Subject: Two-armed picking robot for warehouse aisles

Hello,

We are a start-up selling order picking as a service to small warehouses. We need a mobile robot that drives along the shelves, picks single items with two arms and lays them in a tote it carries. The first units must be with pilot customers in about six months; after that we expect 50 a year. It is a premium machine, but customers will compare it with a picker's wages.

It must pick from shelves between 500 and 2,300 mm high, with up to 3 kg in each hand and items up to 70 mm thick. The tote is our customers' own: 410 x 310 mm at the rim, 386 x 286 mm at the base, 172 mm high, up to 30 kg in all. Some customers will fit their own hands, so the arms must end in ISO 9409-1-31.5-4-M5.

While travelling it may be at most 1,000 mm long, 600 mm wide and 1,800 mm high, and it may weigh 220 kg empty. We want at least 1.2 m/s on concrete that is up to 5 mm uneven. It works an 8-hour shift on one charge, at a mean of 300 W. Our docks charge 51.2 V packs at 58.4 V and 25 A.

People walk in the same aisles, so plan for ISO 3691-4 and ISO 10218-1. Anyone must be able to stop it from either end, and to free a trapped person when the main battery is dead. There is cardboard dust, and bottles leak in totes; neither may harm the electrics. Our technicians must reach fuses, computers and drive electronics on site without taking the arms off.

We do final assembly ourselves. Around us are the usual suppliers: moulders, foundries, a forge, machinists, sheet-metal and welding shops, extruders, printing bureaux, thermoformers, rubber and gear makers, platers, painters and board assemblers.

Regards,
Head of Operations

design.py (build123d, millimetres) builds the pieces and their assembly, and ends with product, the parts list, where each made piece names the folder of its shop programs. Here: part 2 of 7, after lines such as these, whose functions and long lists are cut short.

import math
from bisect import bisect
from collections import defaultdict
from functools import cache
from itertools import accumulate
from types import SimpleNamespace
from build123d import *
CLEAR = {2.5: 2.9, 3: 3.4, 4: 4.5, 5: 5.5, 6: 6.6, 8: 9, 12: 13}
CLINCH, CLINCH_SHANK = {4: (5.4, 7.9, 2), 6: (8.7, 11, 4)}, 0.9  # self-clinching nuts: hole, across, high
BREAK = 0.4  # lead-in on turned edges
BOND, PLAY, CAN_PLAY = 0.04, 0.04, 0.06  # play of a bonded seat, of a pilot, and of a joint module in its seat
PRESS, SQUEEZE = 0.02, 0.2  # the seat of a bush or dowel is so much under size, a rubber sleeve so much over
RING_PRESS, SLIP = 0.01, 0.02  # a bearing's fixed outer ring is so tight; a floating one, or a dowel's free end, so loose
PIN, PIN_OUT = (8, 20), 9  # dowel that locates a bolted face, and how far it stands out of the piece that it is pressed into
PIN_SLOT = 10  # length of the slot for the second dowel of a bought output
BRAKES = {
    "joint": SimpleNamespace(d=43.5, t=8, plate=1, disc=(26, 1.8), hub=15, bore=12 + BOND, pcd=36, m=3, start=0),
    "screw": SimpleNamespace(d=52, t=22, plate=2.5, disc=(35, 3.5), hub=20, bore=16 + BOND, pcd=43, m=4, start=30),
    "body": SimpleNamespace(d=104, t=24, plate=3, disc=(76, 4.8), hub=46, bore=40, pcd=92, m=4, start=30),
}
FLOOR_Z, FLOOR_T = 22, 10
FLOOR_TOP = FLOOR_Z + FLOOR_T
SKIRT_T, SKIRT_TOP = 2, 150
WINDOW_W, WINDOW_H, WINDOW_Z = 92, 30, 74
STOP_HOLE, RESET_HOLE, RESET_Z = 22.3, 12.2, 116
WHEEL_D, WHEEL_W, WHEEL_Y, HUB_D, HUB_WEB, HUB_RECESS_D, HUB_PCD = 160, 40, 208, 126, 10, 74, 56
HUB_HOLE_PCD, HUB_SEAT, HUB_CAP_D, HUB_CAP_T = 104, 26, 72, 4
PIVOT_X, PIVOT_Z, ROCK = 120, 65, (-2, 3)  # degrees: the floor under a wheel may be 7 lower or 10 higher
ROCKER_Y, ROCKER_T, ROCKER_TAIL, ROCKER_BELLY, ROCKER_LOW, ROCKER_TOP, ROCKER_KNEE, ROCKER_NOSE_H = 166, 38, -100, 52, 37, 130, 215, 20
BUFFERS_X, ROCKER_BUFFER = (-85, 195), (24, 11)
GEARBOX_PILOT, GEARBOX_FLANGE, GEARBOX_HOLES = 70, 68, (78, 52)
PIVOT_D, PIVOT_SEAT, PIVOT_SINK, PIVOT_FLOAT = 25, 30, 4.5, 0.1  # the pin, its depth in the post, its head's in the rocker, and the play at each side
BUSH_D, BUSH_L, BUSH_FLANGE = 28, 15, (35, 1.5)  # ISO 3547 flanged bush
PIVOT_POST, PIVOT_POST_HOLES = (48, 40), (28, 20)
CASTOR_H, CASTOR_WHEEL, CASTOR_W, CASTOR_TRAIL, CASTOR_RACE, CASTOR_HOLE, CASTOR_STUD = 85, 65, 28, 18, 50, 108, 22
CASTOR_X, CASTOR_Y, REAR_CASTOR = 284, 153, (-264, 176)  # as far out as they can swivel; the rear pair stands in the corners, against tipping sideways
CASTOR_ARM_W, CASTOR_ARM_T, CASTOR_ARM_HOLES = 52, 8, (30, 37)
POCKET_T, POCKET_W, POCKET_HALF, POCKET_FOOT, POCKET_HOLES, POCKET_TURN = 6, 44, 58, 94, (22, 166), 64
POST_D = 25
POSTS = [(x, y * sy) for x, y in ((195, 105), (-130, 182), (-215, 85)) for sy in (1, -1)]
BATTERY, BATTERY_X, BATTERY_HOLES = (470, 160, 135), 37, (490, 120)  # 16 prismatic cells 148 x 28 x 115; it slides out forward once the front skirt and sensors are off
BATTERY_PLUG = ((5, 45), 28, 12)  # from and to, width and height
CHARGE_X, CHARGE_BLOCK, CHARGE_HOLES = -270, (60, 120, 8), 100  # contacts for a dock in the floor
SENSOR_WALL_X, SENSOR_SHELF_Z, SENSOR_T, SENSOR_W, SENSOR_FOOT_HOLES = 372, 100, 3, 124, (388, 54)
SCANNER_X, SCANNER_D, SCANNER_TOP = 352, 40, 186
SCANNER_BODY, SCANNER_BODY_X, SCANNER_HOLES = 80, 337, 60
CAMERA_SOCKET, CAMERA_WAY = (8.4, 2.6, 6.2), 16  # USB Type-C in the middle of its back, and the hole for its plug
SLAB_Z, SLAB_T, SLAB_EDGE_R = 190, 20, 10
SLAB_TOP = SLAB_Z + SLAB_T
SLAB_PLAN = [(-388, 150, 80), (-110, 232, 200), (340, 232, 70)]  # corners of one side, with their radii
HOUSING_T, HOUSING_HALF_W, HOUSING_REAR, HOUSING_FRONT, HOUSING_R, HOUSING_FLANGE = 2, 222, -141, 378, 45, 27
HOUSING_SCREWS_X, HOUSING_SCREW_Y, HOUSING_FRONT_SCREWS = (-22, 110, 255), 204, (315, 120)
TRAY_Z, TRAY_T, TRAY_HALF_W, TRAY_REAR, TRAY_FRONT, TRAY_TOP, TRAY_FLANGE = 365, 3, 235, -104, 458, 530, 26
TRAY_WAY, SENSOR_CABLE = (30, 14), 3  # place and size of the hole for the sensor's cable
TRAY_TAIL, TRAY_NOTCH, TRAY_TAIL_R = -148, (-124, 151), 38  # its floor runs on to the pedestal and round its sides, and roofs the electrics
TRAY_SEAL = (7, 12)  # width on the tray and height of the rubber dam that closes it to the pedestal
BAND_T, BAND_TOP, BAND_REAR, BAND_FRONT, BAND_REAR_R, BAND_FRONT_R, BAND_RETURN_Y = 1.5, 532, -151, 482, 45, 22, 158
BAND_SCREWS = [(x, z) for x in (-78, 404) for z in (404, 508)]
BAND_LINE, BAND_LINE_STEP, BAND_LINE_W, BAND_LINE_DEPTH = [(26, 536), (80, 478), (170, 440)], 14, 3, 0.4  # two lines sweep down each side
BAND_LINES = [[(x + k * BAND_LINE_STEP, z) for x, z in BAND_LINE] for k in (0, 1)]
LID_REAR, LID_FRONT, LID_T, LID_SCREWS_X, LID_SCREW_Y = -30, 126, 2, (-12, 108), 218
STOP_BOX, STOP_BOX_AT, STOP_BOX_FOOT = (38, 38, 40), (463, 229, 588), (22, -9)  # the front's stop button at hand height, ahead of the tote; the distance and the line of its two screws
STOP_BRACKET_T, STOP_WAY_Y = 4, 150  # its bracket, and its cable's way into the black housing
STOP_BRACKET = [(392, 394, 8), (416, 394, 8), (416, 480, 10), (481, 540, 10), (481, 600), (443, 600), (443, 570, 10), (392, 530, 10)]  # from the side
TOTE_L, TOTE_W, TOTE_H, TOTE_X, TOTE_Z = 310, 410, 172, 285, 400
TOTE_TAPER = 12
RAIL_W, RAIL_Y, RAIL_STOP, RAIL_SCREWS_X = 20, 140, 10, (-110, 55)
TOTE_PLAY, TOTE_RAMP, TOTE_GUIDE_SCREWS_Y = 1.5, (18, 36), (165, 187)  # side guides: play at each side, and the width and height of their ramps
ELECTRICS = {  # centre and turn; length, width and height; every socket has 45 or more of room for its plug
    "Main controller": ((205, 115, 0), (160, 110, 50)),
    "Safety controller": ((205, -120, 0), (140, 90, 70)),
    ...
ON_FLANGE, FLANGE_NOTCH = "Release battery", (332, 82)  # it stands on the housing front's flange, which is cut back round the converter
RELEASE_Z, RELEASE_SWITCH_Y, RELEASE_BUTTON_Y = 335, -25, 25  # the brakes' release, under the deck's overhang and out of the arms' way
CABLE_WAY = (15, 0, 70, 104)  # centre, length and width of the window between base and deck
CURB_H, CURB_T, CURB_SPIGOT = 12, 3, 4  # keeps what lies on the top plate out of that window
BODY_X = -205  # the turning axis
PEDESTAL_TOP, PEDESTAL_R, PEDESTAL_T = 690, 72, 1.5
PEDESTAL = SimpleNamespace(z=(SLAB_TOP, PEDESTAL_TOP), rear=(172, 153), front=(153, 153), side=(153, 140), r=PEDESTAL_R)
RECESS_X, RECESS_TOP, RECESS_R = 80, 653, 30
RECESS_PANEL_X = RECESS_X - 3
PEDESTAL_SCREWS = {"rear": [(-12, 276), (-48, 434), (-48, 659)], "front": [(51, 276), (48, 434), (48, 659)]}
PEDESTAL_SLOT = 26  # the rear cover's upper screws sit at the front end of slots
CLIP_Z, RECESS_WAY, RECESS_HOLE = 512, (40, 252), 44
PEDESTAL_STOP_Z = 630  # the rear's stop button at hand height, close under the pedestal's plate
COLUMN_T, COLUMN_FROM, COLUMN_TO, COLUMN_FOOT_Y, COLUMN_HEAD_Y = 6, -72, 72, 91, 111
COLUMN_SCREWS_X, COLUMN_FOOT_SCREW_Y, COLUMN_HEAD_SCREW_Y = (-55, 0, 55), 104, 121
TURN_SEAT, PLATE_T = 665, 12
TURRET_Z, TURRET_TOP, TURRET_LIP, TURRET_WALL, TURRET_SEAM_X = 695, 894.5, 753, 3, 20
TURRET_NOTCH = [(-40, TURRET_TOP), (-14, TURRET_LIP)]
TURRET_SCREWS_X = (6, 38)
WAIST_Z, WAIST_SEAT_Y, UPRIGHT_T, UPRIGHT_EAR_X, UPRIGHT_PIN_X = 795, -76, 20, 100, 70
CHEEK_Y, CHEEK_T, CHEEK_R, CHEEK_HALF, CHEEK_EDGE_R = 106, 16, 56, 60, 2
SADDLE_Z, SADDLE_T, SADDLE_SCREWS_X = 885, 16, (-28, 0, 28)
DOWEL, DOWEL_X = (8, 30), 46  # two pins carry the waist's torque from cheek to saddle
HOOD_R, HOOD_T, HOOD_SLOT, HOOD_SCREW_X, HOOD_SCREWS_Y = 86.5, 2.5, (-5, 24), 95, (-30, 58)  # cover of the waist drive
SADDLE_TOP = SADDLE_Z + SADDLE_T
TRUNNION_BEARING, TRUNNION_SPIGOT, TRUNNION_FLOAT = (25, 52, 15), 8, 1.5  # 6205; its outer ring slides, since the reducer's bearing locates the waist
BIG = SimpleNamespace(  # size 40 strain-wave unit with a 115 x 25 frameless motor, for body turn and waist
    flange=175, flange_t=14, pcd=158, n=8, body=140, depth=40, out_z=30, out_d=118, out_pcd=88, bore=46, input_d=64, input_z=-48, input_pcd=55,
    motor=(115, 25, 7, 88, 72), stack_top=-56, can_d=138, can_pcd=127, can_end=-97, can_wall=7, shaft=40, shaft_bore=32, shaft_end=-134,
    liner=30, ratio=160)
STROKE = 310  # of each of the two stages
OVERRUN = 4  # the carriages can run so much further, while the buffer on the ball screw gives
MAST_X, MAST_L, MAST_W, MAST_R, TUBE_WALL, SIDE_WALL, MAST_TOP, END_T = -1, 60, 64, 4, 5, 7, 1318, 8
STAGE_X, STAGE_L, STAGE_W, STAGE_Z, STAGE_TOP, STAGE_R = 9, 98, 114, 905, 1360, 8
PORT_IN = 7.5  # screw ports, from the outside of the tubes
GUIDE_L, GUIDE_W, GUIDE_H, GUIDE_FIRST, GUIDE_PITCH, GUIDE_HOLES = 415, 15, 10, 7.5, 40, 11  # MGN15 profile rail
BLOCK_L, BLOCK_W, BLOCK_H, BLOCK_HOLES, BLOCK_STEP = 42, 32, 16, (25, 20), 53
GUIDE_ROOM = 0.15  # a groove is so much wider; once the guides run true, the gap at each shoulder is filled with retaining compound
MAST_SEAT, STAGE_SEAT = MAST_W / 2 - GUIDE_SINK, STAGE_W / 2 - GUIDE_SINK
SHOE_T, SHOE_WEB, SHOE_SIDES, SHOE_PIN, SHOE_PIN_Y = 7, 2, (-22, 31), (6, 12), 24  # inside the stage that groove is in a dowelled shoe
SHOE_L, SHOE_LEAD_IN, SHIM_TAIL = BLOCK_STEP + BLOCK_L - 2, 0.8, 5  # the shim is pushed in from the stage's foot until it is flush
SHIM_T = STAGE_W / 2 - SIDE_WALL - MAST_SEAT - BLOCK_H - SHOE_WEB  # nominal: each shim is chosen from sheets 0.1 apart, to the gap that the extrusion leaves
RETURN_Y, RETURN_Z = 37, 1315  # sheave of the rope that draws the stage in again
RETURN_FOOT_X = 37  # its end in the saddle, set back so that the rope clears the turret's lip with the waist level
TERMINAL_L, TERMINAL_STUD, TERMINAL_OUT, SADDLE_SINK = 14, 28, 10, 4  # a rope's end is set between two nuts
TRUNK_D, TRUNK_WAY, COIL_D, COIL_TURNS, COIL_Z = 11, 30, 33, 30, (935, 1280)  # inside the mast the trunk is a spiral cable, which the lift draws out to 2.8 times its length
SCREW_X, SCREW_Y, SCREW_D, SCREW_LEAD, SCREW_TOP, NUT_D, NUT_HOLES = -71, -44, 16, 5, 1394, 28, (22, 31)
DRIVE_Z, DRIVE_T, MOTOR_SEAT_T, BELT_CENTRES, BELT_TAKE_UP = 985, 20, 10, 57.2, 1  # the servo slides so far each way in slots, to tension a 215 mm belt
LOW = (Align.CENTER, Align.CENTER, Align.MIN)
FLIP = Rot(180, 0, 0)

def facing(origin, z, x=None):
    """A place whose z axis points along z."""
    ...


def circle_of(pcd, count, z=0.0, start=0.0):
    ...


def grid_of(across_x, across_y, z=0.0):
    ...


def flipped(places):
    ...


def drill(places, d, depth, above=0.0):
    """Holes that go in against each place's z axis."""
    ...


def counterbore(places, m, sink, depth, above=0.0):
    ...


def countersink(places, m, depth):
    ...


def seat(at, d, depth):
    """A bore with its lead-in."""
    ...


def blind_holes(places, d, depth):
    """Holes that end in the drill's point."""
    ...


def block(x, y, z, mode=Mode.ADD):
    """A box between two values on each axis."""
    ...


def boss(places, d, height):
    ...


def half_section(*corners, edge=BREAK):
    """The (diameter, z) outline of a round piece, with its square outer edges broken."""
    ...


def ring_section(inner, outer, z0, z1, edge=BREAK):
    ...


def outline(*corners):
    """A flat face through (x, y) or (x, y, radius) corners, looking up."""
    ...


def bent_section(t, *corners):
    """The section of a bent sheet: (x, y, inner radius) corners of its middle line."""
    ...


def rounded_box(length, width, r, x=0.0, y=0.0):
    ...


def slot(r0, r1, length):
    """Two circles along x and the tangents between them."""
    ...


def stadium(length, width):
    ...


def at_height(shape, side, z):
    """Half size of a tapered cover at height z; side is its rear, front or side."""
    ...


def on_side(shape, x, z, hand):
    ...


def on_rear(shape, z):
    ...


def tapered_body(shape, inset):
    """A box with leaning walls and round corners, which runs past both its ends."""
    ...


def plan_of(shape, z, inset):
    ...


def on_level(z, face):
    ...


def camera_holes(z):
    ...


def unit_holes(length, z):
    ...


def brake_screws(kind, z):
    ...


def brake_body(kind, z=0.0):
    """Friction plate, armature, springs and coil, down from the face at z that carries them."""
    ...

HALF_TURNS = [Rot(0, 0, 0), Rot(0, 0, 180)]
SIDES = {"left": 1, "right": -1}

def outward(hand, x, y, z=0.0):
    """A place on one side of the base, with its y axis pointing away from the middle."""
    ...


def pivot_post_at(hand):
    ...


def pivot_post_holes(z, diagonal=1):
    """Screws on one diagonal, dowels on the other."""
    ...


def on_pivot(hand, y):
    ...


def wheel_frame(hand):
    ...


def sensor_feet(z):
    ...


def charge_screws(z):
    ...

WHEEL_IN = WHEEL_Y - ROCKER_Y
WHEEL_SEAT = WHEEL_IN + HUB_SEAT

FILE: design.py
@cache
def make_wheel_hub():
    out = WHEEL_IN + WHEEL_W
    with BuildPart() as hub:
        revolve(half_section((12, WHEEL_SEAT), (GEARBOX_FLANGE + 0.06, WHEEL_SEAT), (GEARBOX_FLANGE + 0.06, WHEEL_SEAT - 3), (HUB_D - 12, WHEEL_SEAT - 3), (HUB_D - 12, WHEEL_IN), (HUB_D, WHEEL_IN),
                             (HUB_D, out), (HUB_RECESS_D, out), (HUB_RECESS_D, WHEEL_SEAT + HUB_WEB), (12, WHEEL_SEAT + HUB_WEB), edge=0.8), Axis.Z)
        drill(circle_of(HUB_PCD, 6, WHEEL_SEAT + HUB_WEB), CLEAR[5], HUB_WEB)
        drill(circle_of(HUB_HOLE_PCD, 8, out), 5.2, WHEEL_W)
    return hub.part


@cache
def make_hub_cap():
    with BuildPart() as cap:
        Cylinder(HUB_CAP_D / 2, HUB_CAP_T, align=LOW)
        drill(circle_of(HUB_PCD, 6, HUB_CAP_T), CLEAR[5], HUB_CAP_T)
    return cap.part


@cache
def make_tyre():
    with BuildPart() as tyre:
        revolve(ring_section(HUB_D + BOND, WHEEL_D, WHEEL_IN + 1, WHEEL_IN + WHEEL_W - 1, 0), Axis.Z)
        fillet([e for e in tyre.edges().filter_by(GeomType.CIRCLE) if e.radius > HUB_D / 2 + 1], 4)
    return tyre.part


@cache
def make_gearmotor_case():
    with BuildPart() as case:
        extrude(rounded_box(92, 72, 6), -70)
        boss([Pos()], GEARBOX_PILOT, ROCKER_T)
        extrude(facing((46, 0, -38), (1, 0, 0), (0, 1, 0)) * rounded_box(60, 60, 8), 125)  # servo and brake
        boss([facing((171, 0, -38), (1, 0, 0))], 54, 24)  # encoder
        block((174, 192), (-29, 29), (-50, -26))  # socket, which turns to either side
        drill([Pos(0, 0, ROCKER_T)], 40.1, 30)
        drill(grid_of(*GEARBOX_HOLES), 5, 12)
    return case.part


@cache
def make_gearmotor_flange():
    with BuildPart() as flange:
        revolve(half_section((0, ROCKER_T - 29.9), (40, ROCKER_T - 29.9), (40, ROCKER_T + 0.5), (GEARBOX_FLANGE, ROCKER_T + 0.5), (GEARBOX_FLANGE, WHEEL_SEAT), (0, WHEEL_SEAT)), Axis.Z)
        drill(circle_of(HUB_PCD, 6, WHEEL_SEAT), 5, 12)
    return flange.part


def castor_arm_screws(z):
    return [Pos(s * CASTOR_ARM_HOLES[0] / 2, CASTOR_ARM_HOLES[1], z) * FLIP for s in (1, -1)]


def over_buffer(x, swing):
    """The height of the rocker's underside where it meets the buffer at x at the end of its swing."""
    d, height = ROCKER_BUFFER
    angle = math.radians(abs(swing))
    return PIVOT_Z + (FLOOR_TOP + height - PIVOT_Z) * math.cos(angle) + (abs(x - PIVOT_X) + (d - 5) / 2) * math.sin(angle)


@cache
def make_rocker(hand):
    tail, knee = map(over_buffer, BUFFERS_X, ROCK)
    nose, chin, outer = CASTOR_X + CASTOR_ARM_W / 2, CASTOR_H + CASTOR_ARM_T, ROCKER_Y + ROCKER_T
    brow = chin + ROCKER_NOSE_H
    side = outline((ROCKER_TAIL, tail, 3), (-ROCKER_BELLY - 10, tail, 10), (4 - ROCKER_BELLY, ROCKER_LOW, 8), (PIVOT_X + 30, ROCKER_LOW, 20), (PIVOT_X + 55, knee, 20), (ROCKER_KNEE, knee, 10),
                   (ROCKER_KNEE + 30, chin, 16), (nose, chin, 3), (nose, brow, 6), (ROCKER_KNEE + 30, brow, 30), (ROCKER_KNEE - 20, ROCKER_TOP, 40), (-ROCKER_BELLY, ROCKER_TOP, 30), (ROCKER_TAIL, tail + 20, 10))
    with BuildPart() as rocker:
        extrude(Plane.XZ.offset(-hand * (ROCKER_Y + ROCKER_T / 2)) * side, ROCKER_T / 2, both=True)
        seat(wheel_frame(hand) * FLIP, GEARBOX_PILOT + PLAY, ROCKER_T)
        counterbore([wheel_frame(hand) * at for at in grid_of(*GEARBOX_HOLES, ROCKER_T)], 5, 12, ROCKER_T)
        seat(on_pivot(hand, ROCKER_Y) * FLIP, BUSH_D - PRESS, ROCKER_T)
        drill([on_pivot(hand, outer)], BUSH_FLANGE[0] + 3, PIVOT_SINK)
        drill([outward(hand, CASTOR_X, CASTOR_Y) * at for at in castor_arm_screws(chin)], 8, ROCKER_NOSE_H)
    return rocker.part


@cache
def make_pivot_bush():
    flange, t = BUSH_FLANGE
    with BuildPart() as bush:
        revolve(half_section((PIVOT_D, -BUSH_L), (BUSH_D, -BUSH_L), (BUSH_D, 0), (flange, 0), (flange, t), (PIVOT_D, t), edge=0.3), Axis.Z)
    return bush.part


@cache
def make_pivot_pin():
    """From the post's face outward."""
    d, head = PIVOT_D - PLAY, ROCKER_T - PIVOT_SINK + 2 * (BUSH_FLANGE[1] + PIVOT_FLOAT)
    with BuildPart() as pin:
        revolve(half_section((0, -PIVOT_SEAT), (d, -PIVOT_SEAT), (d, head), (BUSH_FLANGE[0], head), (BUSH_FLANGE[0], head + 3), (0, head + 3), edge=0.8), Axis.Z)
        drill([Pos(0, 0, -PIVOT_SEAT) * FLIP], 8, 24)
    return pin.part


@cache
def make_pivot_post():
    face = facing((0, PIVOT_POST[1] / 2, PIVOT_Z), (0, 1, 0))
    with BuildPart() as post:
        block((-PIVOT_POST[0] / 2, PIVOT_POST[0] / 2), (-PIVOT_POST[1] / 2, PIVOT_POST[1] / 2), (FLOOR_TOP, SLAB_Z))
        seat(face, PIVOT_D, PIVOT_SEAT)
        drill([face], CLEAR[8], PIVOT_POST[1])
        drill(flipped(pivot_post_holes(FLOOR_TOP)) + pivot_post_holes(SLAB_Z), 8, 20)
        blind_holes(flipped(pivot_post_holes(FLOOR_TOP, -1)), PIN[0] - PRESS, PIN[1] - PIN_OUT + 1)
    return post.part


@cache
def make_castor_arm():
    inner, outer = -CASTOR_ARM_W / 2 - 4, ROCKER_Y + ROCKER_T - CASTOR_Y
    with BuildPart() as arm:
        extrude(on_level(CASTOR_H, rounded_box(CASTOR_ARM_W, outer - inner, 6, 0, (outer + inner) / 2)), CASTOR_ARM_T)
        drill(castor_arm_screws(CASTOR_H), CLEAR[8], CASTOR_ARM_T)
        drill([Pos(0, 0, CASTOR_H + CASTOR_ARM_T)], CLEAR[12], CASTOR_ARM_T)
    return arm.part


@cache
def make_post():
    length = SLAB_Z - FLOOR_TOP
    with BuildPart() as post:
        revolve(half_section((0, 0), (POST_D, 0), (POST_D, length), (0, length), edge=0.8), Axis.Z)
        drill([Pos(0, 0, length), FLIP], 8, 24)
    return post.part


@cache
def make_castor_pocket():
    foot, top = FLOOR_TOP + POCKET_T / 2, CASTOR_H + POCKET_T / 2
    with BuildPart() as pocket:
        side = [(POCKET_HALF, top, POCKET_T), (POCKET_HALF, foot, POCKET_T), (POCKET_FOOT, foot)]
        extrude(Plane.YZ * bent_section(POCKET_T, *[(-c[0], *c[1:]) for c in side[::-1]], *side), POCKET_W / 2, both=True)
        drill(grid_of(*POCKET_HOLES, FLOOR_TOP + POCKET_T), CLEAR[6], POCKET_T)
        drill([Pos(0, 0, CASTOR_H + POCKET_T)], CLEAR[12], POCKET_T)
    return pocket.part


@cache
def make_castor_stem():
    race, top = CASTOR_H - 9, CASTOR_H + CASTOR_STUD
    with BuildPart() as stem:  # with its ball race
        revolve(half_section((0, race - 9), (30, race - 9), (30, race - 6), (20, race - 6), (20, race), (CASTOR_RACE, race), (CASTOR_RACE, CASTOR_H), (12, CASTOR_H), (12, top), (0, top), edge=0), Axis.Z)
    return stem.part


CASTOR_AXLE = facing((-CASTOR_TRAIL, 0, CASTOR_WHEEL / 2), (0, 1, 0))


@cache
def make_castor_fork():
    crown, toe = CASTOR_H - 15, CASTOR_WHEEL / 2 - 11
    with BuildPart() as fork:
        boss([Pos(0, 0, crown + 0.1)], CASTOR_RACE - 2, 5.8)
        for y in (-CASTOR_W / 2, CASTOR_W / 2 + 4):
            extrude(Plane.XZ.offset(-y) * outline((-15, crown + 1), (15, crown + 1), (8 - CASTOR_TRAIL, toe, 8), (-13 - CASTOR_TRAIL, toe, 8)), 4)
        boss([CASTOR_AXLE * Pos(0, 0, -CASTOR_W / 2 - 2)], 10, CASTOR_W + 4)
        drill([Pos(0, 0, crown + 6)], 20.1, 6)
    return fork.part


@cache
def make_castor_wheel():
    with BuildPart() as wheel:
        revolve(ring_section(10.1, CASTOR_WHEEL, 0.1 - CASTOR_W / 2, CASTOR_W / 2 - 0.1, 2), Axis.Z)
    return wheel.part


@cache
def make_battery():
    (length, width, height), (ends, plug_w, plug_h) = BATTERY, BATTERY_PLUG
    with BuildPart() as battery:
        extrude(rounded_box(length, width, 6), height)
        extrude(rounded_box(length + 40, width - 16, 6), 3)
        drill(grid_of(*BATTERY_HOLES, 3), CLEAR[6], 3)
        block([x - BATTERY_X for x in ends], (-plug_w / 2, plug_w / 2), (height, height + plug_h))
    return battery.part


@cache
def make_charging_contacts():
    length, width, height = CHARGE_BLOCK
    with BuildPart() as contacts:
        extrude(on_level(FLOOR_Z, rounded_box(length, width, 6, CHARGE_X)), -height)
        chamfer(contacts.edges().group_by(Axis.Z)[0], 3)
        for s in (1, -1):  # its two copper pads
            extrude(on_level(FLOOR_Z - height, rounded_box(44, 26, 3, CHARGE_X, s * 24)), -1)
        counterbore(charge_screws(FLOOR_Z - height), 5, height / 2, height)
    return contacts.part


SENSOR_FACE = facing((SENSOR_WALL_X, 0, WINDOW_Z), (1, 0, 0), (0, 1, 0))


def scanner_holes(z):
    return [Pos(SCANNER_BODY_X, s * SCANNER_HOLES / 2, z) for s in (1, -1)]


@cache
def make_sensor_bracket():
    foot, wall, shelf = FLOOR_TOP + SENSOR_T / 2, SENSOR_WALL_X - SENSOR_T / 2, SENSOR_SHELF_Z - SENSOR_T / 2
    with BuildPart() as bracket:
        extrude(Plane.XZ * bent_section(SENSOR_T, (SENSOR_WALL_X + 25, foot), (wall, foot, 3), (wall, shelf, 3), (SCANNER_BODY_X - SCANNER_BODY / 2, shelf)), SENSOR_W / 2, both=True)
        drill(sensor_feet(FLOOR_TOP + SENSOR_T), CLEAR[5], SENSOR_T)
        drill([SENSOR_FACE * at for at in camera_holes(0)] + scanner_holes(SENSOR_SHELF_Z), CLEAR[3], SENSOR_T)
        drill([SENSOR_FACE], CAMERA_WAY, SENSOR_T)
    return bracket.part


@cache
def make_scanner_body():
    with BuildPart() as body:
        extrude(on_level(SENSOR_SHELF_Z, rounded_box(SCANNER_BODY, SCANNER_BODY, 6, SCANNER_BODY_X)), SKIRT_TOP - 4 - SENSOR_SHELF_Z)
        drill(flipped(scanner_holes(SENSOR_SHELF_Z)), 3, 8)
    return body.part


@cache
def make_scanner_window():
    with BuildPart() as window:
        revolve(half_section((0, 0), (SCANNER_D + 2, 0), (SCANNER_D, SCANNER_TOP - SKIRT_TOP + 2), (SCANNER_D - 4, SCANNER_TOP - SKIRT_TOP + 4), (0, SCANNER_TOP - SKIRT_TOP + 4), edge=0), Axis.Z)
    return window.part


def housing_screws(z):
    return [Pos(x, s * HOUSING_SCREW_Y, z) for x in HOUSING_SCREWS_X for s in (1, -1)]


def front_screws(x, z):
    return [Pos(x, s * HOUSING_FRONT_SCREWS[1], z) for s in (1, -1)]


def column_screws(y, z):
    return [Pos(x, y, z) for x in COLUMN_SCREWS_X]


def recess_screws(z):
    return [Pos(RECESS_X + 12, s * 60, z) for s in (1, -1)]


def top_plate_screws():
    return [Pos(x, y, SLAB_TOP) for x, y in POSTS] + [pivot_post_at(hand) * at for hand in SIDES.values() for at in pivot_post_holes(SLAB_TOP)]


def unit_at(name):
    x, y, turn = ELECTRICS[name][0]
    return Pos(x, y, SLAB_TOP + HOUSING_T * (name == ON_FLANGE)) * Rot(0, 0, turn)


def unit_feet(name, z=0.0):
    return [unit_at(name) * at for at in unit_holes(ELECTRICS[name][1][0], z)]


def cable_way(inset=0.0):
    x, y, length, width = CABLE_WAY
    return rounded_box(length - 2 * inset, width - 2 * inset, 12 - inset, x, y)


BODY = Pos(BODY_X, 0, 0)


@cache
def make_top_plate():
    with BuildPart() as plate:
        extrude(on_level(SLAB_Z, outline(*SLAB_PLAN, *[(x, -y, r) for x, y, r in SLAB_PLAN[::-1]])), SLAB_T)
        fillet(plate.edges().group_by(Axis.Z)[-1], SLAB_EDGE_R)
        chamfer(plate.edges().group_by(Axis.Z)[0], BREAK)
        extrude(on_level(SLAB_Z, cable_way()), SLAB_T, mode=Mode.SUBTRACT)
        extrude(on_level(SLAB_Z, rounded_box(170, 130, 20, BODY_X - 35)), SLAB_T, mode=Mode.SUBTRACT)  # under the pedestal
        countersink(top_plate_screws(), 8, SLAB_T)
        drill(housing_screws(SLAB_TOP) + front_screws(HOUSING_FRONT_SCREWS[0], SLAB_TOP), CLEAR[4], SLAB_T)
        drill([BODY * turn * at for turn in HALF_TURNS for at in column_screws(COLUMN_FOOT_SCREW_Y, SLAB_TOP)], 8, SLAB_T)
        drill([at for name in ELECTRICS if name != ON_FLANGE for at in unit_feet(name)] + [BODY * at for at in recess_screws(SLAB_TOP)], 4, 12)
    return plate.part


@cache
def make_window_curb():
    with BuildPart() as curb:
        extrude(on_level(SLAB_TOP, cable_way(-CURB_T)), CURB_H)
        extrude(on_level(SLAB_TOP, cable_way(0.3)), -CURB_SPIGOT)
        extrude(on_level(SLAB_TOP - CURB_SPIGOT, cable_way(1.8)), CURB_SPIGOT + CURB_H, mode=Mode.SUBTRACT)
        fillet(curb.edges().group_by(Axis.Z)[-1], 2)
    return curb.part


# ================================================================ deck
HOUSING_MID = (SLAB_TOP + TRAY_Z) / 2
HOUSING_HALF_H = (TRAY_Z - SLAB_TOP) / 2


@cache
def make_housing_side():
    """About its middle height, so that it serves both sides."""
    y, z, toe = HOUSING_HALF_W - HOUSING_T / 2, HOUSING_HALF_H - HOUSING_T / 2, HOUSING_HALF_W - HOUSING_FLANGE
    flange_from, flange_to = HOUSING_REAR + HOUSING_R + 8, HOUSING_FRONT - HOUSING_T - 0.5
    with BuildPart() as side:
        extrude(Plane.YZ.offset(flange_from) * bent_section(HOUSING_T, (toe, -z), (y, -z, 2), (y, z, 2), (toe, z)), flange_to - flange_from)
        extrude(bent_section(HOUSING_T, (flange_from + 1, y), (HOUSING_REAR + HOUSING_T / 2, y, HOUSING_R - HOUSING_T), (HOUSING_REAR + HOUSING_T / 2, BAND_RETURN_Y)), HOUSING_HALF_H - 2 * HOUSING_T, both=True)
        drill([Pos(x, HOUSING_SCREW_Y, HOUSING_HALF_H) for x in HOUSING_SCREWS_X], CLINCH[4][0], 2 * HOUSING_HALF_H)
    return side.part


def on_housing_front(y):
    return facing((HOUSING_FRONT, y, RELEASE_Z), (1, 0, 0), (0, 0, 1))


@cache
def make_housing_front():
    x, low, high = HOUSING_FRONT - HOUSING_T / 2, SLAB_TOP + HOUSING_T / 2, TRAY_Z - HOUSING_T / 2
    with BuildPart() as front:
        extrude(Plane.XZ * bent_section(HOUSING_T, (HOUSING_FRONT_SCREWS[0] - 12, low), (x, low, 2), (x, high, 2), (HOUSING_FRONT - HOUSING_FLANGE, high)), HOUSING_HALF_W - HOUSING_FLANGE - 0.5, both=True)
        block((HOUSING_FRONT - HOUSING_T, HOUSING_FRONT), (-HOUSING_HALF_W, HOUSING_HALF_W), (SLAB_TOP + 2 * HOUSING_T, TRAY_Z - 2 * HOUSING_T))
        extrude(on_level(SLAB_TOP, rounded_box(80, 2 * FLANGE_NOTCH[1], 4, FLANGE_NOTCH[0] - 40)), HOUSING_T, mode=Mode.SUBTRACT)
        drill(front_screws(HOUSING_FRONT_SCREWS[0], SLAB_TOP + HOUSING_T) + front_screws(HOUSING_FRONT - 15, TRAY_Z) + unit_feet(ON_FLANGE), CLINCH[4][0], HOUSING_T)
        drill([on_housing_front(RELEASE_SWITCH_Y)], STOP_HOLE, HOUSING_T)
        drill([on_housing_front(RELEASE_BUTTON_Y)], RESET_HOLE, HOUSING_T)
        drill([on_housing_front(STOP_WAY_Y)], TRAY_WAY[1], HOUSING_T)
    return front.part


def band_screws(hand, out):
    return [facing((x, hand * (TRAY_HALF_W + out), z), (0, hand, 0)) for x, z in BAND_SCREWS]


def lid_screws(z):
    return [Pos(x, s * LID_SCREW_Y, z) for x in LID_SCREWS_X for s in (1, -1)]


def stop_box_screws(z):
    return [Pos(s * STOP_BOX_FOOT[0] / 2, STOP_BOX_FOOT[1], z) for s in (1, -1)]


def rail_screws(y):
    return [Pos(TOTE_X + x, y, TRAY_Z) * FLIP for x in RAIL_SCREWS_X]


def tote_bed_screws():
    return [at for y in (RAIL_Y, *TOTE_GUIDE_SCREWS_Y) for s in (1, -1) for at in rail_screws(s * y)]


TOTE_SENSOR = Pos(70, 0, TRAY_Z + TRAY_T) * Rot(0, 0, 90)
STOP_AT = Pos(*STOP_BOX_AT)

@cache
def make_deck_tray():
    y, low, high, toe = TRAY_HALF_W - TRAY_T / 2, TRAY_Z + TRAY_T / 2, TRAY_TOP - TRAY_T / 2, TRAY_HALF_W - TRAY_FLANGE
    flat = TRAY_HALF_W - 3 * TRAY_T
    tail = [(TRAY_REAR, flat), (TRAY_TAIL, flat, TRAY_TAIL_R), (TRAY_TAIL, TRAY_NOTCH[1], 2), (*TRAY_NOTCH, 1.5)]
    with BuildPart() as tray:
        extrude(Plane.YZ.offset(TRAY_REAR) * bent_section(TRAY_T, (-toe, high), (-y, high, 3), (-y, low, 3), (y, low, 3), (y, high, 3), (toe, high)), TRAY_FRONT - TRAY_REAR)
        extrude(on_level(TRAY_Z, outline(*tail, *[(c[0], -c[1], *c[2:]) for c in tail[::-1]])), TRAY_T)
        block((TRAY_REAR, LID_REAR), (-300, 300), (TRAY_TOP - 10, TRAY_TOP), Mode.SUBTRACT)  # the well for the hands
        drill(housing_screws(TRAY_Z + TRAY_T) + front_screws(HOUSING_FRONT - 15, TRAY_Z + TRAY_T), CLEAR[4], TRAY_T)
        drill(band_screws(1, 0) + band_screws(-1, 0), CLINCH[6][0], TRAY_T)
        drill(lid_screws(TRAY_TOP) + [TOTE_SENSOR * at for at in unit_holes(30, 0)], CLINCH[4][0], TRAY_T)
        drill(tote_bed_screws(), CLEAR[5], TRAY_T)
        drill([Pos(TRAY_WAY[0], 0, TRAY_Z + TRAY_T)], TRAY_WAY[1], TRAY_T)
    return tray.part


@cache
def make_tray_seal():
    (width, height), low, panel = TRAY_SEAL, TRAY_Z + TRAY_T, BODY_X + RECESS_PANEL_X + PEDESTAL_T / 2
    wall = at_height(PEDESTAL, "side", low + height / 2) - PEDESTAL_T / 2
    side = [(TRAY_NOTCH[0] + width, TRAY_NOTCH[1] + width, width), (TRAY_TAIL, TRAY_NOTCH[1] + width), (TRAY_TAIL, wall), (panel, wall)]
    with BuildPart() as seal:  # as it lies against recess panel and cover
        extrude(on_level(low, outline(*side, *[(c[0], -c[1], *c[2:]) for c in side[::-1]])), height)
        add(BODY * make_pedestal_cover("front"), mode=Mode.SUBTRACT)
    return seal.part


@cache
def bent_band(hand):
    y, rear, front = hand * (TRAY_HALF_W + BAND_T / 2), BAND_REAR + BAND_T / 2, BAND_FRONT - BAND_T / 2
    with BuildPart() as band:
        extrude(on_level(TRAY_Z, bent_section(BAND_T, (rear, hand * BAND_RETURN_Y), (rear, y, BAND_REAR_R - BAND_T), (front, y, BAND_FRONT_R - BAND_T), (front, hand * (TRAY_HALF_W - TRAY_FLANGE)))), BAND_TOP - TRAY_Z)
        drill(band_screws(hand, BAND_T), CLEAR[6], BAND_T)
    return band.part


@cache
def make_deck_band(hand):
    with BuildPart() as band:
        add(bent_band(hand))
        with BuildSketch(Plane.XZ.offset(-hand * (TRAY_HALF_W + BAND_T))):
            for line in BAND_LINES:
                SlotArc(Edge.make_three_point_arc(*line), BAND_LINE_W)
        extrude(amount=BAND_LINE_DEPTH, both=True, mode=Mode.SUBTRACT)
    return band.part


@cache
def make_stop_bracket():
    y, top = TRAY_HALF_W + BAND_T + STOP_BRACKET_T / 2, STOP_BOX_AT[2] - STOP_BRACKET_T / 2
    with BuildPart() as bracket:  # the left band's two front screws hold it
        extrude(Plane.YZ.offset(380) * bent_section(STOP_BRACKET_T, (211, top), (y, top, 4), (y, 390)), 102)
        extrude(Plane.XZ * outline(*STOP_BRACKET), 300, both=True, mode=Mode.INTERSECT)
        drill(band_screws(1, BAND_T + STOP_BRACKET_T)[2:], CLEAR[6], STOP_BRACKET_T)
        drill([STOP_AT * at for at in stop_box_screws(0)], CLEAR[4], STOP_BRACKET_T)
        drill([STOP_AT * Pos(0, STOP_BOX_FOOT[1], 0)], 8, STOP_BRACKET_T)  # cable way
    return bracket.part


@cache
def make_stop_box():
    length, width, height = STOP_BOX
    with BuildPart() as box:  # with its contacts inside
        extrude(rounded_box(length, width, 5), height)
        drill([Pos(0, 0, height)], 22, 15)
        drill(flipped(stop_box_screws(0)), 4, 8)
    return box.part


@cache
def make_deck_lid():
    with BuildPart() as lid:
        extrude(on_level(TRAY_TOP, rounded_box(LID_FRONT - LID_REAR, 2 * TRAY_HALF_W - 2, 3, (LID_FRONT + LID_REAR) / 2)), LID_T)
        drill(lid_screws(TRAY_TOP + LID_T), CLEAR[4], LID_T)
    return lid.part


@cache
def make_tote_rail():
    bed, low = TOTE_L / 2 - TOTE_TAPER + 3, TRAY_Z + TRAY_T
    side = [(bed + 22, low), (bed + 22, TOTE_Z + RAIL_STOP, 2), (bed + 10, TOTE_Z + RAIL_STOP), (bed, TOTE_Z, 8)]
    with BuildPart() as rail:  # with a ramp at each end that centres the tote
        extrude(Plane.XZ * Pos(TOTE_X, 0) * outline(*side, *[(-c[0], *c[1:]) for c in side[::-1]]), RAIL_W / 2, both=True)
        drill([at * Pos(0, 0, -TRAY_T) for at in rail_screws(0)], 5, 18)
    return rail.part


@cache
def make_tote_guide():
    face, heel, low, under = TOTE_W / 2 - TOTE_TAPER + TOTE_PLAY, TOTE_GUIDE_SCREWS_Y[0] - 9, TRAY_Z + TRAY_T, TOTE_Z - 8
    back, top = face + TOTE_RAMP[0], TOTE_Z + 4 + TOTE_RAMP[1]
    with BuildPart() as guide:  # its ramp centres the tote across the deck
        extrude(Plane.YZ * outline((heel, low), (back + 6, low), (back + 6, top, 2), (back, top, 2), (face, TOTE_Z + 4, 4), (face, under, 7), (heel, under, 2)), RAIL_W / 2, both=True)
        drill([Pos(0, y, low) * FLIP for y in TOTE_GUIDE_SCREWS_Y], 5, 18)
    return guide.part


@cache
def make_tote():
    rim, wall = 28, 2.5
    with BuildPart() as tote:
        loft([rounded_box(TOTE_L - 2 * TOTE_TAPER, TOTE_W - 2 * TOTE_TAPER, 6), on_level(TOTE_H, rounded_box(TOTE_L - 14, TOTE_W - 14, 6))])
        extrude(on_level(TOTE_H - 5, rounded_box(TOTE_L, TOTE_W, 4)), 5)
        extrude(on_level(TOTE_H - rim - 4, rounded_box(TOTE_L, TOTE_W, 4)), 4)
        for s in (1, -1):  # closed ends of the rim, and grips on its sides
            block((s * (TOTE_L / 2 - 10), s * TOTE_L / 2), (4 - TOTE_W / 2, TOTE_W / 2 - 4), (TOTE_H - rim, TOTE_H - 5))
            block((-42, 42), (s * (TOTE_W / 2 - 10), s * TOTE_W / 2), (TOTE_H - rim, TOTE_H - 5))
        loft([on_level(3, rounded_box(TOTE_L - 2 * (TOTE_TAPER + wall), TOTE_W - 2 * (TOTE_TAPER + wall), 4)), on_level(TOTE_H, rounded_box(TOTE_L - 14 - 2 * wall, TOTE_W - 14 - 2 * wall, 4))], mode=Mode.SUBTRACT)
    return tote.part


# ================================================================ pedestal, about the turning axis
PEDESTAL_PLATE_Z = TURN_SEAT - PLATE_T
TURRET_PLATE_Z = TURN_SEAT + BIG.out_z
TURRET_PLATE_TOP = TURRET_PLATE_Z + PLATE_T


def pedestal_screws(half):
    return [on_side(PEDESTAL, x, z, hand) for x, z in PEDESTAL_SCREWS[half] for hand in (1, -1)]


@cache
def make_pedestal_cover(half):
    with BuildPart() as cover:
        add(tapered_body(PEDESTAL, 0))
        add(tapered_body(PEDESTAL, PEDESTAL_T), mode=Mode.SUBTRACT)
        block((-0.2, -300) if half == "rear" else (0.2, 300), (-300, 300), (SLAB_TOP + 0.5, PEDESTAL_TOP), Mode.INTERSECT)
        if half == "front":  # the recess in which the hands rest
            extrude(Plane.XZ * outline((RECESS_X, 0), (300, 0), (300, RECESS_TOP), (RECESS_X, RECESS_TOP, RECESS_R)), 300, both=True, mode=Mode.SUBTRACT)
        else:
            drill([on_rear(PEDESTAL, CLIP_Z)], CLEAR[6], 3, 1)
            drill([on_rear(PEDESTAL, PEDESTAL_STOP_Z)], STOP_HOLE, 3, 1)
            for at in pedestal_screws(half)[2:]:
                extrude(facing(at.position, Plane(at).z_dir, (-1, 0, 0)) * slot(CLEAR[5] / 2, CLEAR[5] / 2, PEDESTAL_SLOT - CLEAR[5]), 3, both=True, mode=Mode.SUBTRACT)
        drill(pedestal_screws(half), CLEAR[5], 3, 1)
    return cover.part


@cache
def make_pedestal_column():
    low, high = SLAB_TOP + COLUMN_T / 2, PEDESTAL_PLATE_Z - COLUMN_T / 2
    web = lambda z: at_height(PEDESTAL, "side", z) - PEDESTAL_T - COLUMN_T / 2
    with BuildPart() as column:
        extrude(Plane.YZ.offset(COLUMN_FROM) * bent_section(COLUMN_T, (COLUMN_FOOT_Y, low), (web(low), low, COLUMN_T), (web(high), high, COLUMN_T), (COLUMN_HEAD_Y, high)), COLUMN_TO - COLUMN_FROM)
        drill(column_screws(COLUMN_FOOT_SCREW_Y, SLAB_TOP + COLUMN_T), CLEAR[8], COLUMN_T)
        drill(column_screws(COLUMN_HEAD_SCREW_Y, PEDESTAL_PLATE_Z), 6, COLUMN_T)
        spots = {(s * x, z) for half in PEDESTAL_SCREWS.values() for x, z in half for s in (1, -1) if z < PEDESTAL_PLATE_Z}
        drill([on_side(PEDESTAL, x, z, 1) for x, z in sorted(spots)], 5, COLUMN_T + 4)
    return column.part


def flange_screws(z):
    return circle_of(BIG.pcd, BIG.n, z, 180 / BIG.n)


def output_screws(z):
    return circle_of(BIG.out_pcd, BIG.n, z, 180 / BIG.n)


def output_pins(z):
    """Two dowels centre what is screwed to the output, and carry its torque: the first in a reamed hole, the second between the flanks of a radial slot."""
    return circle_of(BIG.out_pcd, 2, z)


def output_slot(z):
    return output_pins(z)[1] * stadium(PIN_SLOT, PIN[0] + SLIP)


@cache
def make_pedestal_plate():
    with BuildPart() as plate:
        extrude(on_level(PEDESTAL_PLATE_Z, plan_of(PEDESTAL, TURN_SEAT, PEDESTAL_T + 0.05)), PLATE_T)
        seat(Pos(0, 0, TURN_SEAT), BIG.body + PLAY, PLATE_T)
        drill(flange_screws(TURN_SEAT), 6, PLATE_T)
        drill([turn * at for turn in HALF_TURNS for at in column_screws(COLUMN_HEAD_SCREW_Y, TURN_SEAT)], CLEAR[6], PLATE_T)
        drill(recess_screws(TURN_SEAT), 4, PLATE_T)
        drill([at for half in PEDESTAL_SCREWS for at in pedestal_screws(half) if at.position.Z > PEDESTAL_PLATE_Z], 5, 15)
    return plate.part


@cache
def make_recess_panel():
    t, x = PEDESTAL_T, RECESS_PANEL_X
    low, high = SLAB_TOP + 2 * t, PEDESTAL_PLATE_Z - 2 * t
    half = lambda z: at_height(PEDESTAL, "side", z) - t - 0.7
    with BuildPart() as panel:
        extrude(Plane.XZ * bent_section(t, (RECESS_X + 20, SLAB_TOP + t / 2), (x, SLAB_TOP + t / 2, t), (x, PEDESTAL_PLATE_Z - t / 2, t), (RECESS_X + 20, PEDESTAL_PLATE_Z - t / 2)), 100, both=True)
        extrude(Plane.YZ.offset(x - t / 2) * outline((-half(low), low), (half(low), low), (half(high), high), (-half(high), high)), t)
        drill(recess_screws(SLAB_TOP + t) + recess_screws(PEDESTAL_PLATE_Z), CLEAR[4], t)
        drill([facing((x + t, *RECESS_WAY), (1, 0, 0))], RECESS_HOLE, 2 * t)  # cable way
    return panel.part


@cache
def make_cable_clip():
    with BuildPart() as clip:
        block((-8, 18), (-7, 7), (0, 1))
        boss([facing((18, -7, 7), (0, 1, 0))], 14, 14)
        drill([facing((18, 7, 7), (0, 1, 0))], 11, 14)
        drill([Pos(0, 0, 1)], CLEAR[6], 1)
    return clip.part


# ================================================================ drive of body turn and waist, from its seat toward the output
@cache
def make_big_reducer_housing():
    with BuildPart() as housing:
        revolve(half_section((BIG.input_d + 0.4, -BIG.depth - 2), (BIG.motor[0], -BIG.depth - 2), (BIG.motor[0], -BIG.depth), (BIG.body, -BIG.depth), (BIG.body, 0), (BIG.flange, 0), (BIG.flange, BIG.flange_t),
                             (BIG.body, BIG.flange_t), (BIG.body, BIG.out_z - 3), (BIG.out_d + 0.2, BIG.out_z - 3), (BIG.out_d + 0.2, 9.9), (BIG.input_d + 0.4, 9.9), edge=0.8), Axis.Z)
        drill(flange_screws(BIG.flange_t), CLEAR[6], BIG.flange_t)
        drill(flipped(circle_of(BIG.can_pcd, 4, -BIG.depth)), 5, 11)
    return housing.part


@cache
def make_big_reducer_output():
    with BuildPart() as output:
        revolve(ring_section(BIG.input_pcd + 0.2, BIG.out_d, 10, BIG.out_z, 0.8), Axis.Z)
        drill(output_screws(BIG.out_z), 6, 13)
        drill(output_pins(BIG.out_z), PIN[0] - PRESS, PIN[1] - PIN_OUT)
    return output.part


@cache
def make_big_reducer_input():
    with BuildPart() as shaft:
        revolve(half_section((BIG.bore, BIG.input_z), (BIG.input_d, BIG.input_z), (BIG.input_d, 9), (BIG.input_pcd, 9), (BIG.input_pcd, BIG.out_z - 1), (BIG.bore, BIG.out_z - 1)), Axis.Z)
        drill(flipped(circle_of(BIG.input_pcd, 4, BIG.input_z)), 4, 8)
    return shaft.part


@cache
def make_stator(motor):
    """Laminations and potted windings, from the stack's upper face down."""
    od, stack, coil, bore, _ = motor
    with BuildPart() as stator:
        revolve(half_section((bore, 0), (bore, -stack), (bore + 2.6, -stack), (bore + 2.6, -stack - coil), (od - 3.4, -stack - coil), (od - 3.4, -stack), (od, -stack),
                             (od, 0), (od - 3.4, 0), (od - 3.4, coil), (bore + 2.6, coil), (bore + 2.6, 0), edge=0.3), Axis.Z)
        with Locations((0, 0, -stack / 2)), PolarLocations(bore / 2, 12):
            Box(2, 1.2, stack, mode=Mode.SUBTRACT)  # slot mouths
    return stator.part


@cache
def make_rotor(motor, over):
    _, stack, _, bore, shaft = motor
    with BuildPart() as rotor:
        revolve(ring_section(shaft, bore - 1, -stack - over, over, 0.3), Axis.Z)
    return rotor.part


HUB_END = BIG.stack_top - BIG.motor[1] - 2
BIG_BRAKE_END = BIG.can_end - BRAKES["body"].t


@cache
def make_rotor_hub():
    rotor, pilot = BIG.motor[4] - BOND, BIG.input_z + 2
    with BuildPart() as hub:
        revolve(half_section((BIG.shaft_bore, BIG.input_z), (BIG.input_d + PLAY, BIG.input_z), (BIG.input_d + PLAY, pilot), (rotor + 4, pilot), (rotor + 4, BIG.stack_top + 2), (rotor, BIG.stack_top + 2),
                             (rotor, HUB_END), (BIG.shaft - BOND, HUB_END), (BIG.shaft - BOND, BIG.shaft_end), (BIG.shaft_bore, BIG.shaft_end)), Axis.Z)
        drill(circle_of(BIG.input_pcd, 4, BIG.input_z), CLEAR[4], BIG.input_z - HUB_END)
    return hub.part


@cache
def make_big_motor_housing():
    od, stack, floor = BIG.motor[0], BIG.stack_top - BIG.motor[1], BIG.can_end + BIG.can_wall
    with BuildPart() as housing:
        revolve(half_section((od + BOND, -BIG.depth), (BIG.can_d - 1, -BIG.depth), (BIG.can_d - 1, BIG.can_end), (BIG.shaft + 4, BIG.can_end), (BIG.shaft + 4, floor), (od - 2.6, floor), (od - 2.6, stack), (od + BOND, stack)), Axis.Z)
        drill(circle_of(BIG.can_pcd, 4, -BIG.depth), CLEAR[5], -BIG.depth - BIG.can_end)
        drill(brake_screws("body", floor), 4, BIG.can_wall)
        drill([LEAD_WAY * Pos(0, 0, floor)], BIG_LEAD_HOLE, BIG.can_wall)
    return housing.part


LEAD_WAY, BIG_LEAD_HOLE = Pos(0, 46, 0), 8.5  # the motor's leads pass housing and brake here


def reader_screws(z):
    return [Pos(38, s * 10, z) for s in (1, -1)]


@cache
def make_big_brake():
    with BuildPart() as brake:
        brake_body("body", BIG.can_end)
        drill([LEAD_WAY * Pos(0, 0, BIG.can_end)], 8, BRAKES["body"].t)
        drill(flipped(reader_screws(BIG_BRAKE_END)), 3, 8)
    return brake.part


@cache
def make_encoder_reader():
    with BuildPart() as reader:
        block((28.6, 44), (-15, 15), (BIG_BRAKE_END - 11, BIG_BRAKE_END))
        drill(reader_screws(BIG_BRAKE_END), CLEAR[3], 11)
    return reader.part


# ================================================================ turret and waist
TURRET = SimpleNamespace(length=2 * PEDESTAL.front[1], width=2 * PEDESTAL.side[1])
FOOT = TURRET_PLATE_TOP - WAIST_Z
FAR_UPRIGHT = WAIST_SEAT_Y - CHEEK_Y + 2  # its outer face, along the waist drive
EAR_H = 16


def turret_plan(inset):
    return rounded_box(TURRET.length - 2 * inset, TURRET.width - 2 * inset, PEDESTAL_R - inset)


def turret_screws(half):
    z, x = TURRET_PLATE_Z + PLATE_T / 2, TURRET_SCREWS_X[half == "front"]
    s = 1 if half == "front" else -1
    return [facing((x, hand * TURRET.width / 2, z), (0, hand, 0)) for hand in (1, -1)] + [facing((s * TURRET.length / 2, 0, z), (s, 0, 0))]


def upright_screws(z, x=UPRIGHT_EAR_X):
    return [Pos(s * x, y, z) for y in (WAIST_SEAT_Y + UPRIGHT_T / 2, CHEEK_Y - 2 - UPRIGHT_T / 2) for s in (1, -1)]


def hood_screws(z):
    return [Pos(s * HOOD_SCREW_X, y, z) for s in (1, -1) for y in HOOD_SCREWS_Y]


@cache
def make_turret_plate():
    with BuildPart() as plate:
        extrude(on_level(TURRET_PLATE_Z, turret_plan(TURRET_WALL + 0.05)), PLATE_T)
        seat(Pos(0, 0, TURRET_PLATE_TOP), BIG.liner + BOND, PLATE_T)
        counterbore(output_screws(TURRET_PLATE_TOP), 6, 6.5, PLATE_T)
        drill(output_pins(TURRET_PLATE_TOP)[:1], PIN[0] + SLIP, PLATE_T)
        extrude(output_slot(TURRET_PLATE_Z), PLATE_T, mode=Mode.SUBTRACT)
        drill(upright_screws(TURRET_PLATE_TOP), 8, PLATE_T)
        drill(upright_screws(TURRET_PLATE_TOP, UPRIGHT_PIN_X), PIN[0] - PRESS, PLATE_T)
        drill(hood_screws(TURRET_PLATE_TOP), 4, PLATE_T)
        drill(turret_screws("rear") + turret_screws("front"), 4, 15)
    return plate.part


@cache
def make_turret_cover(half):
    (x0, z0), (x1, z1) = TURRET_NOTCH
    top = TURRET_TOP if half == "rear" else TURRET_LIP
    with BuildPart() as cover:
        extrude(on_level(TURRET_Z, turret_plan(0)), top - TURRET_Z)
        fillet(cover.edges().group_by(Axis.Z)[-1], 10 if half == "rear" else 5)
        chamfer(cover.edges().group_by(Axis.Z)[0], 1.2)
        with BuildPart(mode=Mode.SUBTRACT) as room:
            extrude(on_level(TURRET_Z, turret_plan(TURRET_WALL)), top - TURRET_WALL - TURRET_Z)
            fillet(room.edges().group_by(Axis.Z)[-1], 7 if half == "rear" else 2)
        if half == "rear":
            extrude(Plane.XZ * outline((-200, 600), (TURRET_SEAM_X - 0.2, 600), (TURRET_SEAM_X - 0.2, z1), (x1, z1, 30), (x0, z0 + 2), (-200, z0 + 2)), 200, both=True, mode=Mode.INTERSECT)
            extrude(on_level(z0 - 20, rounded_box(140, 2 * (CHEEK_Y + CHEEK_T + 3), 8)), 30, mode=Mode.SUBTRACT)  # way for the saddle
        else:
            block((TURRET_SEAM_X + 0.2, 200), (-200, 200), (600, 900), Mode.INTERSECT)
            extrude(on_level(top - 10, turret_plan(7)), 20, mode=Mode.SUBTRACT)
        countersink(turret_screws(half), 4, 5)
    return cover.part


@cache
def make_waist_cover(half):
    """One half of the hood between the uprights; it slides off without the saddle being moved."""
    near, far, foot = WAIST_SEAT_Y + UPRIGHT_T + 0.5, CHEEK_Y - 2 - UPRIGHT_T - 0.5, TURRET_PLATE_TOP + 4
    arch = lambda r: facing((0, near, WAIST_Z), (0, 1, 0), (0, 0, -1)) * slot(r, r, 100)
    with BuildPart() as cover:
        extrude(arch(HOOD_R), far - near)
        fillet(cover.faces().sort_by(Axis.Y)[-1].edges(), 3)
        extrude(on_level(TURRET_PLATE_TOP, rounded_box(2 * HOOD_SCREW_X + 16, HOOD_SCREWS_Y[1] - HOOD_SCREWS_Y[0] + 20, 6, 0, sum(HOOD_SCREWS_Y) / 2)), 4)
        extrude(arch(HOOD_R - HOOD_T), far - near - HOOD_T, mode=Mode.SUBTRACT)
        block((-8, 100), HOOD_SLOT, (WAIST_Z - 10, SADDLE_Z), Mode.SUBTRACT)  # the trunk cable swings in it
        block((0.2, 120) if half == "front" else (-120, -0.2), (near, far), (TURRET_PLATE_TOP, SADDLE_Z), Mode.INTERSECT)
        drill(hood_screws(foot), CLEAR[4], 4)
    return cover.part


def upright_outline(top_r, waist):
    """A round head over two ears, about the waist's axis."""
    ear = UPRIGHT_EAR_X + 12
    side = [(ear, FOOT), (ear, FOOT + EAR_H, 2), (waist, FOOT + EAR_H, 5.5)]
    with BuildSketch() as sketch:
        add(outline(*side, (top_r, 0), (-top_r, 0), *[(-c[0], *c[1:]) for c in side[::-1]]))
        Circle(top_r)
    return sketch.sketch


def ear_screws():
    return [facing((s * UPRIGHT_EAR_X, FOOT + EAR_H, -UPRIGHT_T / 2), (0, 1, 0)) for s in (1, -1)]


def foot_pins():
    return [facing((s * UPRIGHT_PIN_X, FOOT, -UPRIGHT_T / 2), (0, -1, 0)) for s in (1, -1)]


@cache
def make_drive_upright():
    r = BIG.flange / 2
    with BuildPart() as upright:
        extrude(upright_outline(r, r), -UPRIGHT_T)
        seat(Pos(), BIG.body + PLAY, UPRIGHT_T)
        drill(flange_screws(0), 6, UPRIGHT_T)
        drill(ear_screws(), CLEAR[8], EAR_H)
        blind_holes(foot_pins(), PIN[0] + SLIP, PIN_OUT + 1)
    return upright.part


@cache
def make_bearing_upright():
    _, outer, width = TRUNNION_BEARING
    with BuildPart() as upright:
        extrude(upright_outline(42, 42), -UPRIGHT_T)
        seat(Pos(), outer + SLIP, width + TRUNNION_FLOAT)
        drill([Pos()], outer - 6, UPRIGHT_T)
        drill(ear_screws(), CLEAR[8], EAR_H)
        blind_holes(foot_pins(), PIN[0] + SLIP, PIN_OUT + 1)
    return upright.part


def cheek_screws(places=SADDLE_SCREWS_X):
    return [Pos(x, SADDLE_Z + SADDLE_T / 2 - WAIST_Z, CHEEK_T) for x in places]


@cache
def make_cheek(driven):
    top = SADDLE_TOP - WAIST_Z
    with BuildPart() as cheek:
        extrude(outline((CHEEK_HALF, top, 12), (-CHEEK_HALF, top, 12), (-CHEEK_HALF, 40, 60), (-CHEEK_R + 2, -CHEEK_R + 2, CHEEK_R - 3), (CHEEK_R - 2, -CHEEK_R + 2, CHEEK_R - 3), (CHEEK_HALF, 40, 60)), CHEEK_T)
        fillet(cheek.edges().group_by(Axis.Z)[-1], CHEEK_EDGE_R)
        counterbore(cheek_screws(), 6, 6.5, CHEEK_T)
        if driven:
            counterbore(output_screws(CHEEK_T), 6, 10.5, CHEEK_T)
            blind_holes(flipped(output_pins(0)[:1]), PIN[0] + SLIP, PIN_OUT + 1)
            extrude(output_slot(0), PIN_OUT + 1, mode=Mode.SUBTRACT)
            drill(cheek_screws((DOWEL_X, -DOWEL_X)), DOWEL[0] + SLIP, CHEEK_T)
        else:
            seat(FLIP, TRUNNION_BEARING[0], TRUNNION_SPIGOT)
            countersink([Pos(0, 0, CHEEK_T)], 8, CHEEK_T)
    return cheek.part


@cache
def make_trunnion():
    d, _, width = TRUNNION_BEARING
    with BuildPart() as pin:
        revolve(half_section((8, TRUNNION_SPIGOT - 0.3), (d - 0.03, TRUNNION_SPIGOT - 0.3), (d - 0.03, 0), (d + 6, 0), (d + 6, -2), (d, -2), (d, -2 - width), (8, -2 - width), edge=0.6), Axis.Z)
    return pin.part


def ports(x, length, width, z):
    return [Pos(x, 0, 0) * at for at in grid_of(length - 2 * PORT_IN, width - 2 * PORT_IN, z)]


@cache
def make_saddle():
    with BuildPart() as saddle:
        extrude(on_level(SADDLE_Z, rounded_box(2 * CHEEK_HALF - 6, 2 * CHEEK_Y, 2)), SADDLE_T)
        counterbore(flipped(ports(MAST_X, MAST_L, MAST_W, SADDLE_Z)), 6, 6.5, SADDLE_T)
        drill([facing((x, s * CHEEK_Y, SADDLE_Z + SADDLE_T / 2), (0, s, 0)) for x in SADDLE_SCREWS_X for s in (1, -1)], 6, 16)
        dowels = [facing((s * DOWEL_X, -CHEEK_Y, SADDLE_Z + SADDLE_T / 2), (0, -1, 0)) for s in (1, -1)]
        blind_holes(dowels, DOWEL[0] - PRESS, 16)
        drill([Pos(RETURN_FOOT_X, RETURN_Y, SADDLE_TOP)], CLEAR[5], SADDLE_T)
        drill([Pos(RETURN_FOOT_X, RETURN_Y, SADDLE_Z) * FLIP], 13, SADDLE_SINK)
        drill([Pos(MAST_X, 0, SADDLE_TOP)], TRUNK_WAY, SADDLE_T)  # the trunk's plugs pass before its slit grip goes in
    return saddle.part


# ================================================================ lift
MAST_GUIDE_Z, STAGE_GUIDE_Z = MAST_TOP - GUIDE_L, STAGE_TOP - GUIDE_L
BLOCKS = [GUIDE_L - STROKE - OVERRUN - BLOCK_L / 2 - k * BLOCK_STEP for k in (1, 0)]  # along the rail, lowered
LIFT_MOTOR_Y = SCREW_Y + BELT_CENTRES


def guide_place(half_width, z, hand):
    """A rail's foot: x runs up, z points away from the tube."""
    return facing((MAST_X, hand * half_width, z), (0, hand, 0), (0, 0, 1))


def guide_holes(z):
    return [Pos(GUIDE_FIRST + k * GUIDE_PITCH, 0, z) for k in range(GUIDE_HOLES)]


def block_holes(z):
    return [Pos(x, 0, 0) * at for x in BLOCKS for at in grid_of(*BLOCK_HOLES[::-1], z)]


def shoe_at(hand):
    """The middle of the two carriages on one of the mast's rails, with y pointing forward."""
    return guide_place(MAST_SEAT, MAST_GUIDE_Z, hand) * Pos(sum(BLOCKS) / 2, 0, BLOCK_H) * HALF_TURNS[hand < 0]


def shoe_screws(z, own=False):
    """Two screws of its own hold a shoe on its carriages; the other six come through the stage's wall."""
    places = [Pos(-sum(BLOCKS) / 2, 0, 0) * at for at in block_holes(z)]
    return [places[0], places[-1]] if own else places[1:-1]


def shoe_pins(z):
    return [Pos(s * BLOCK_STEP / 2, SHOE_PIN_Y, z) for s in (1, -1)]


SHOE_OUTSIDE, SHOE_SCREW_SINK = SHOE_WEB + SHIM_T + SIDE_WALL, 2  # the stage's outer face


def shoe_plate(length, z, t, pin_hole):
    extrude(on_level(z, rounded_box(length, SHOE_SIDES[1] - SHOE_SIDES[0], 2, 0, sum(SHOE_SIDES) / 2)), t)
    drill(shoe_screws(z + t), CLEAR[3], t)
    drill(shoe_pins(z + t), pin_hole, t)


def carriage_groove(mouth, floor):
    """The groove for the carriages, with its lead-in."""
    half = (BLOCK_W + GUIDE_ROOM) / 2
    side = [(half + BREAK, mouth), (half, mouth + BREAK), (half, floor)]
    extrude(Plane.YZ * outline(*side, *[(-y, z) for y, z in side[::-1]]), GUIDE_L, both=True, mode=Mode.SUBTRACT)


@cache
def make_guide_shoe():
    with BuildPart() as shoe:
        shoe_plate(SHOE_L, SHOE_WEB - SHOE_T, SHOE_T, SHOE_PIN[0] + SLIP)
        chamfer(shoe.faces().sort_by(Axis.Z)[-1].outer_wire().edges(), SHOE_LEAD_IN)
        carriage_groove(SHOE_WEB - SHOE_T, 0)
        countersink(shoe_screws(SHOE_WEB, own=True), 3, SHOE_WEB)
        for at in shoe_pins(SHOE_WEB):
            seat(at, SHOE_PIN[0] + SLIP, SHOE_T)
    return shoe.part


@cache
def make_guide_shim():
    with BuildPart() as shim:
        shoe_plate(SHOE_L + 2 * SHIM_TAIL, SHOE_WEB, SHIM_T, CLEAR[6])
    return shim.part


def tube_void(length, width):
    """The room in a tube with a screw port in each corner."""
    x, y, px, py = length / 2 - TUBE_WALL, width / 2 - SIDE_WALL, length / 2 - 2 * PORT_IN + 1, width / 2 - 2 * PORT_IN + 1
    quarter = [(x, py, 2), (px, py, 3), (px, y, 2)]
    half = quarter + [(-a, b, r) for a, b, r in quarter[::-1]]
    return outline(*half, *[(-a, -b, r) for a, b, r in half])
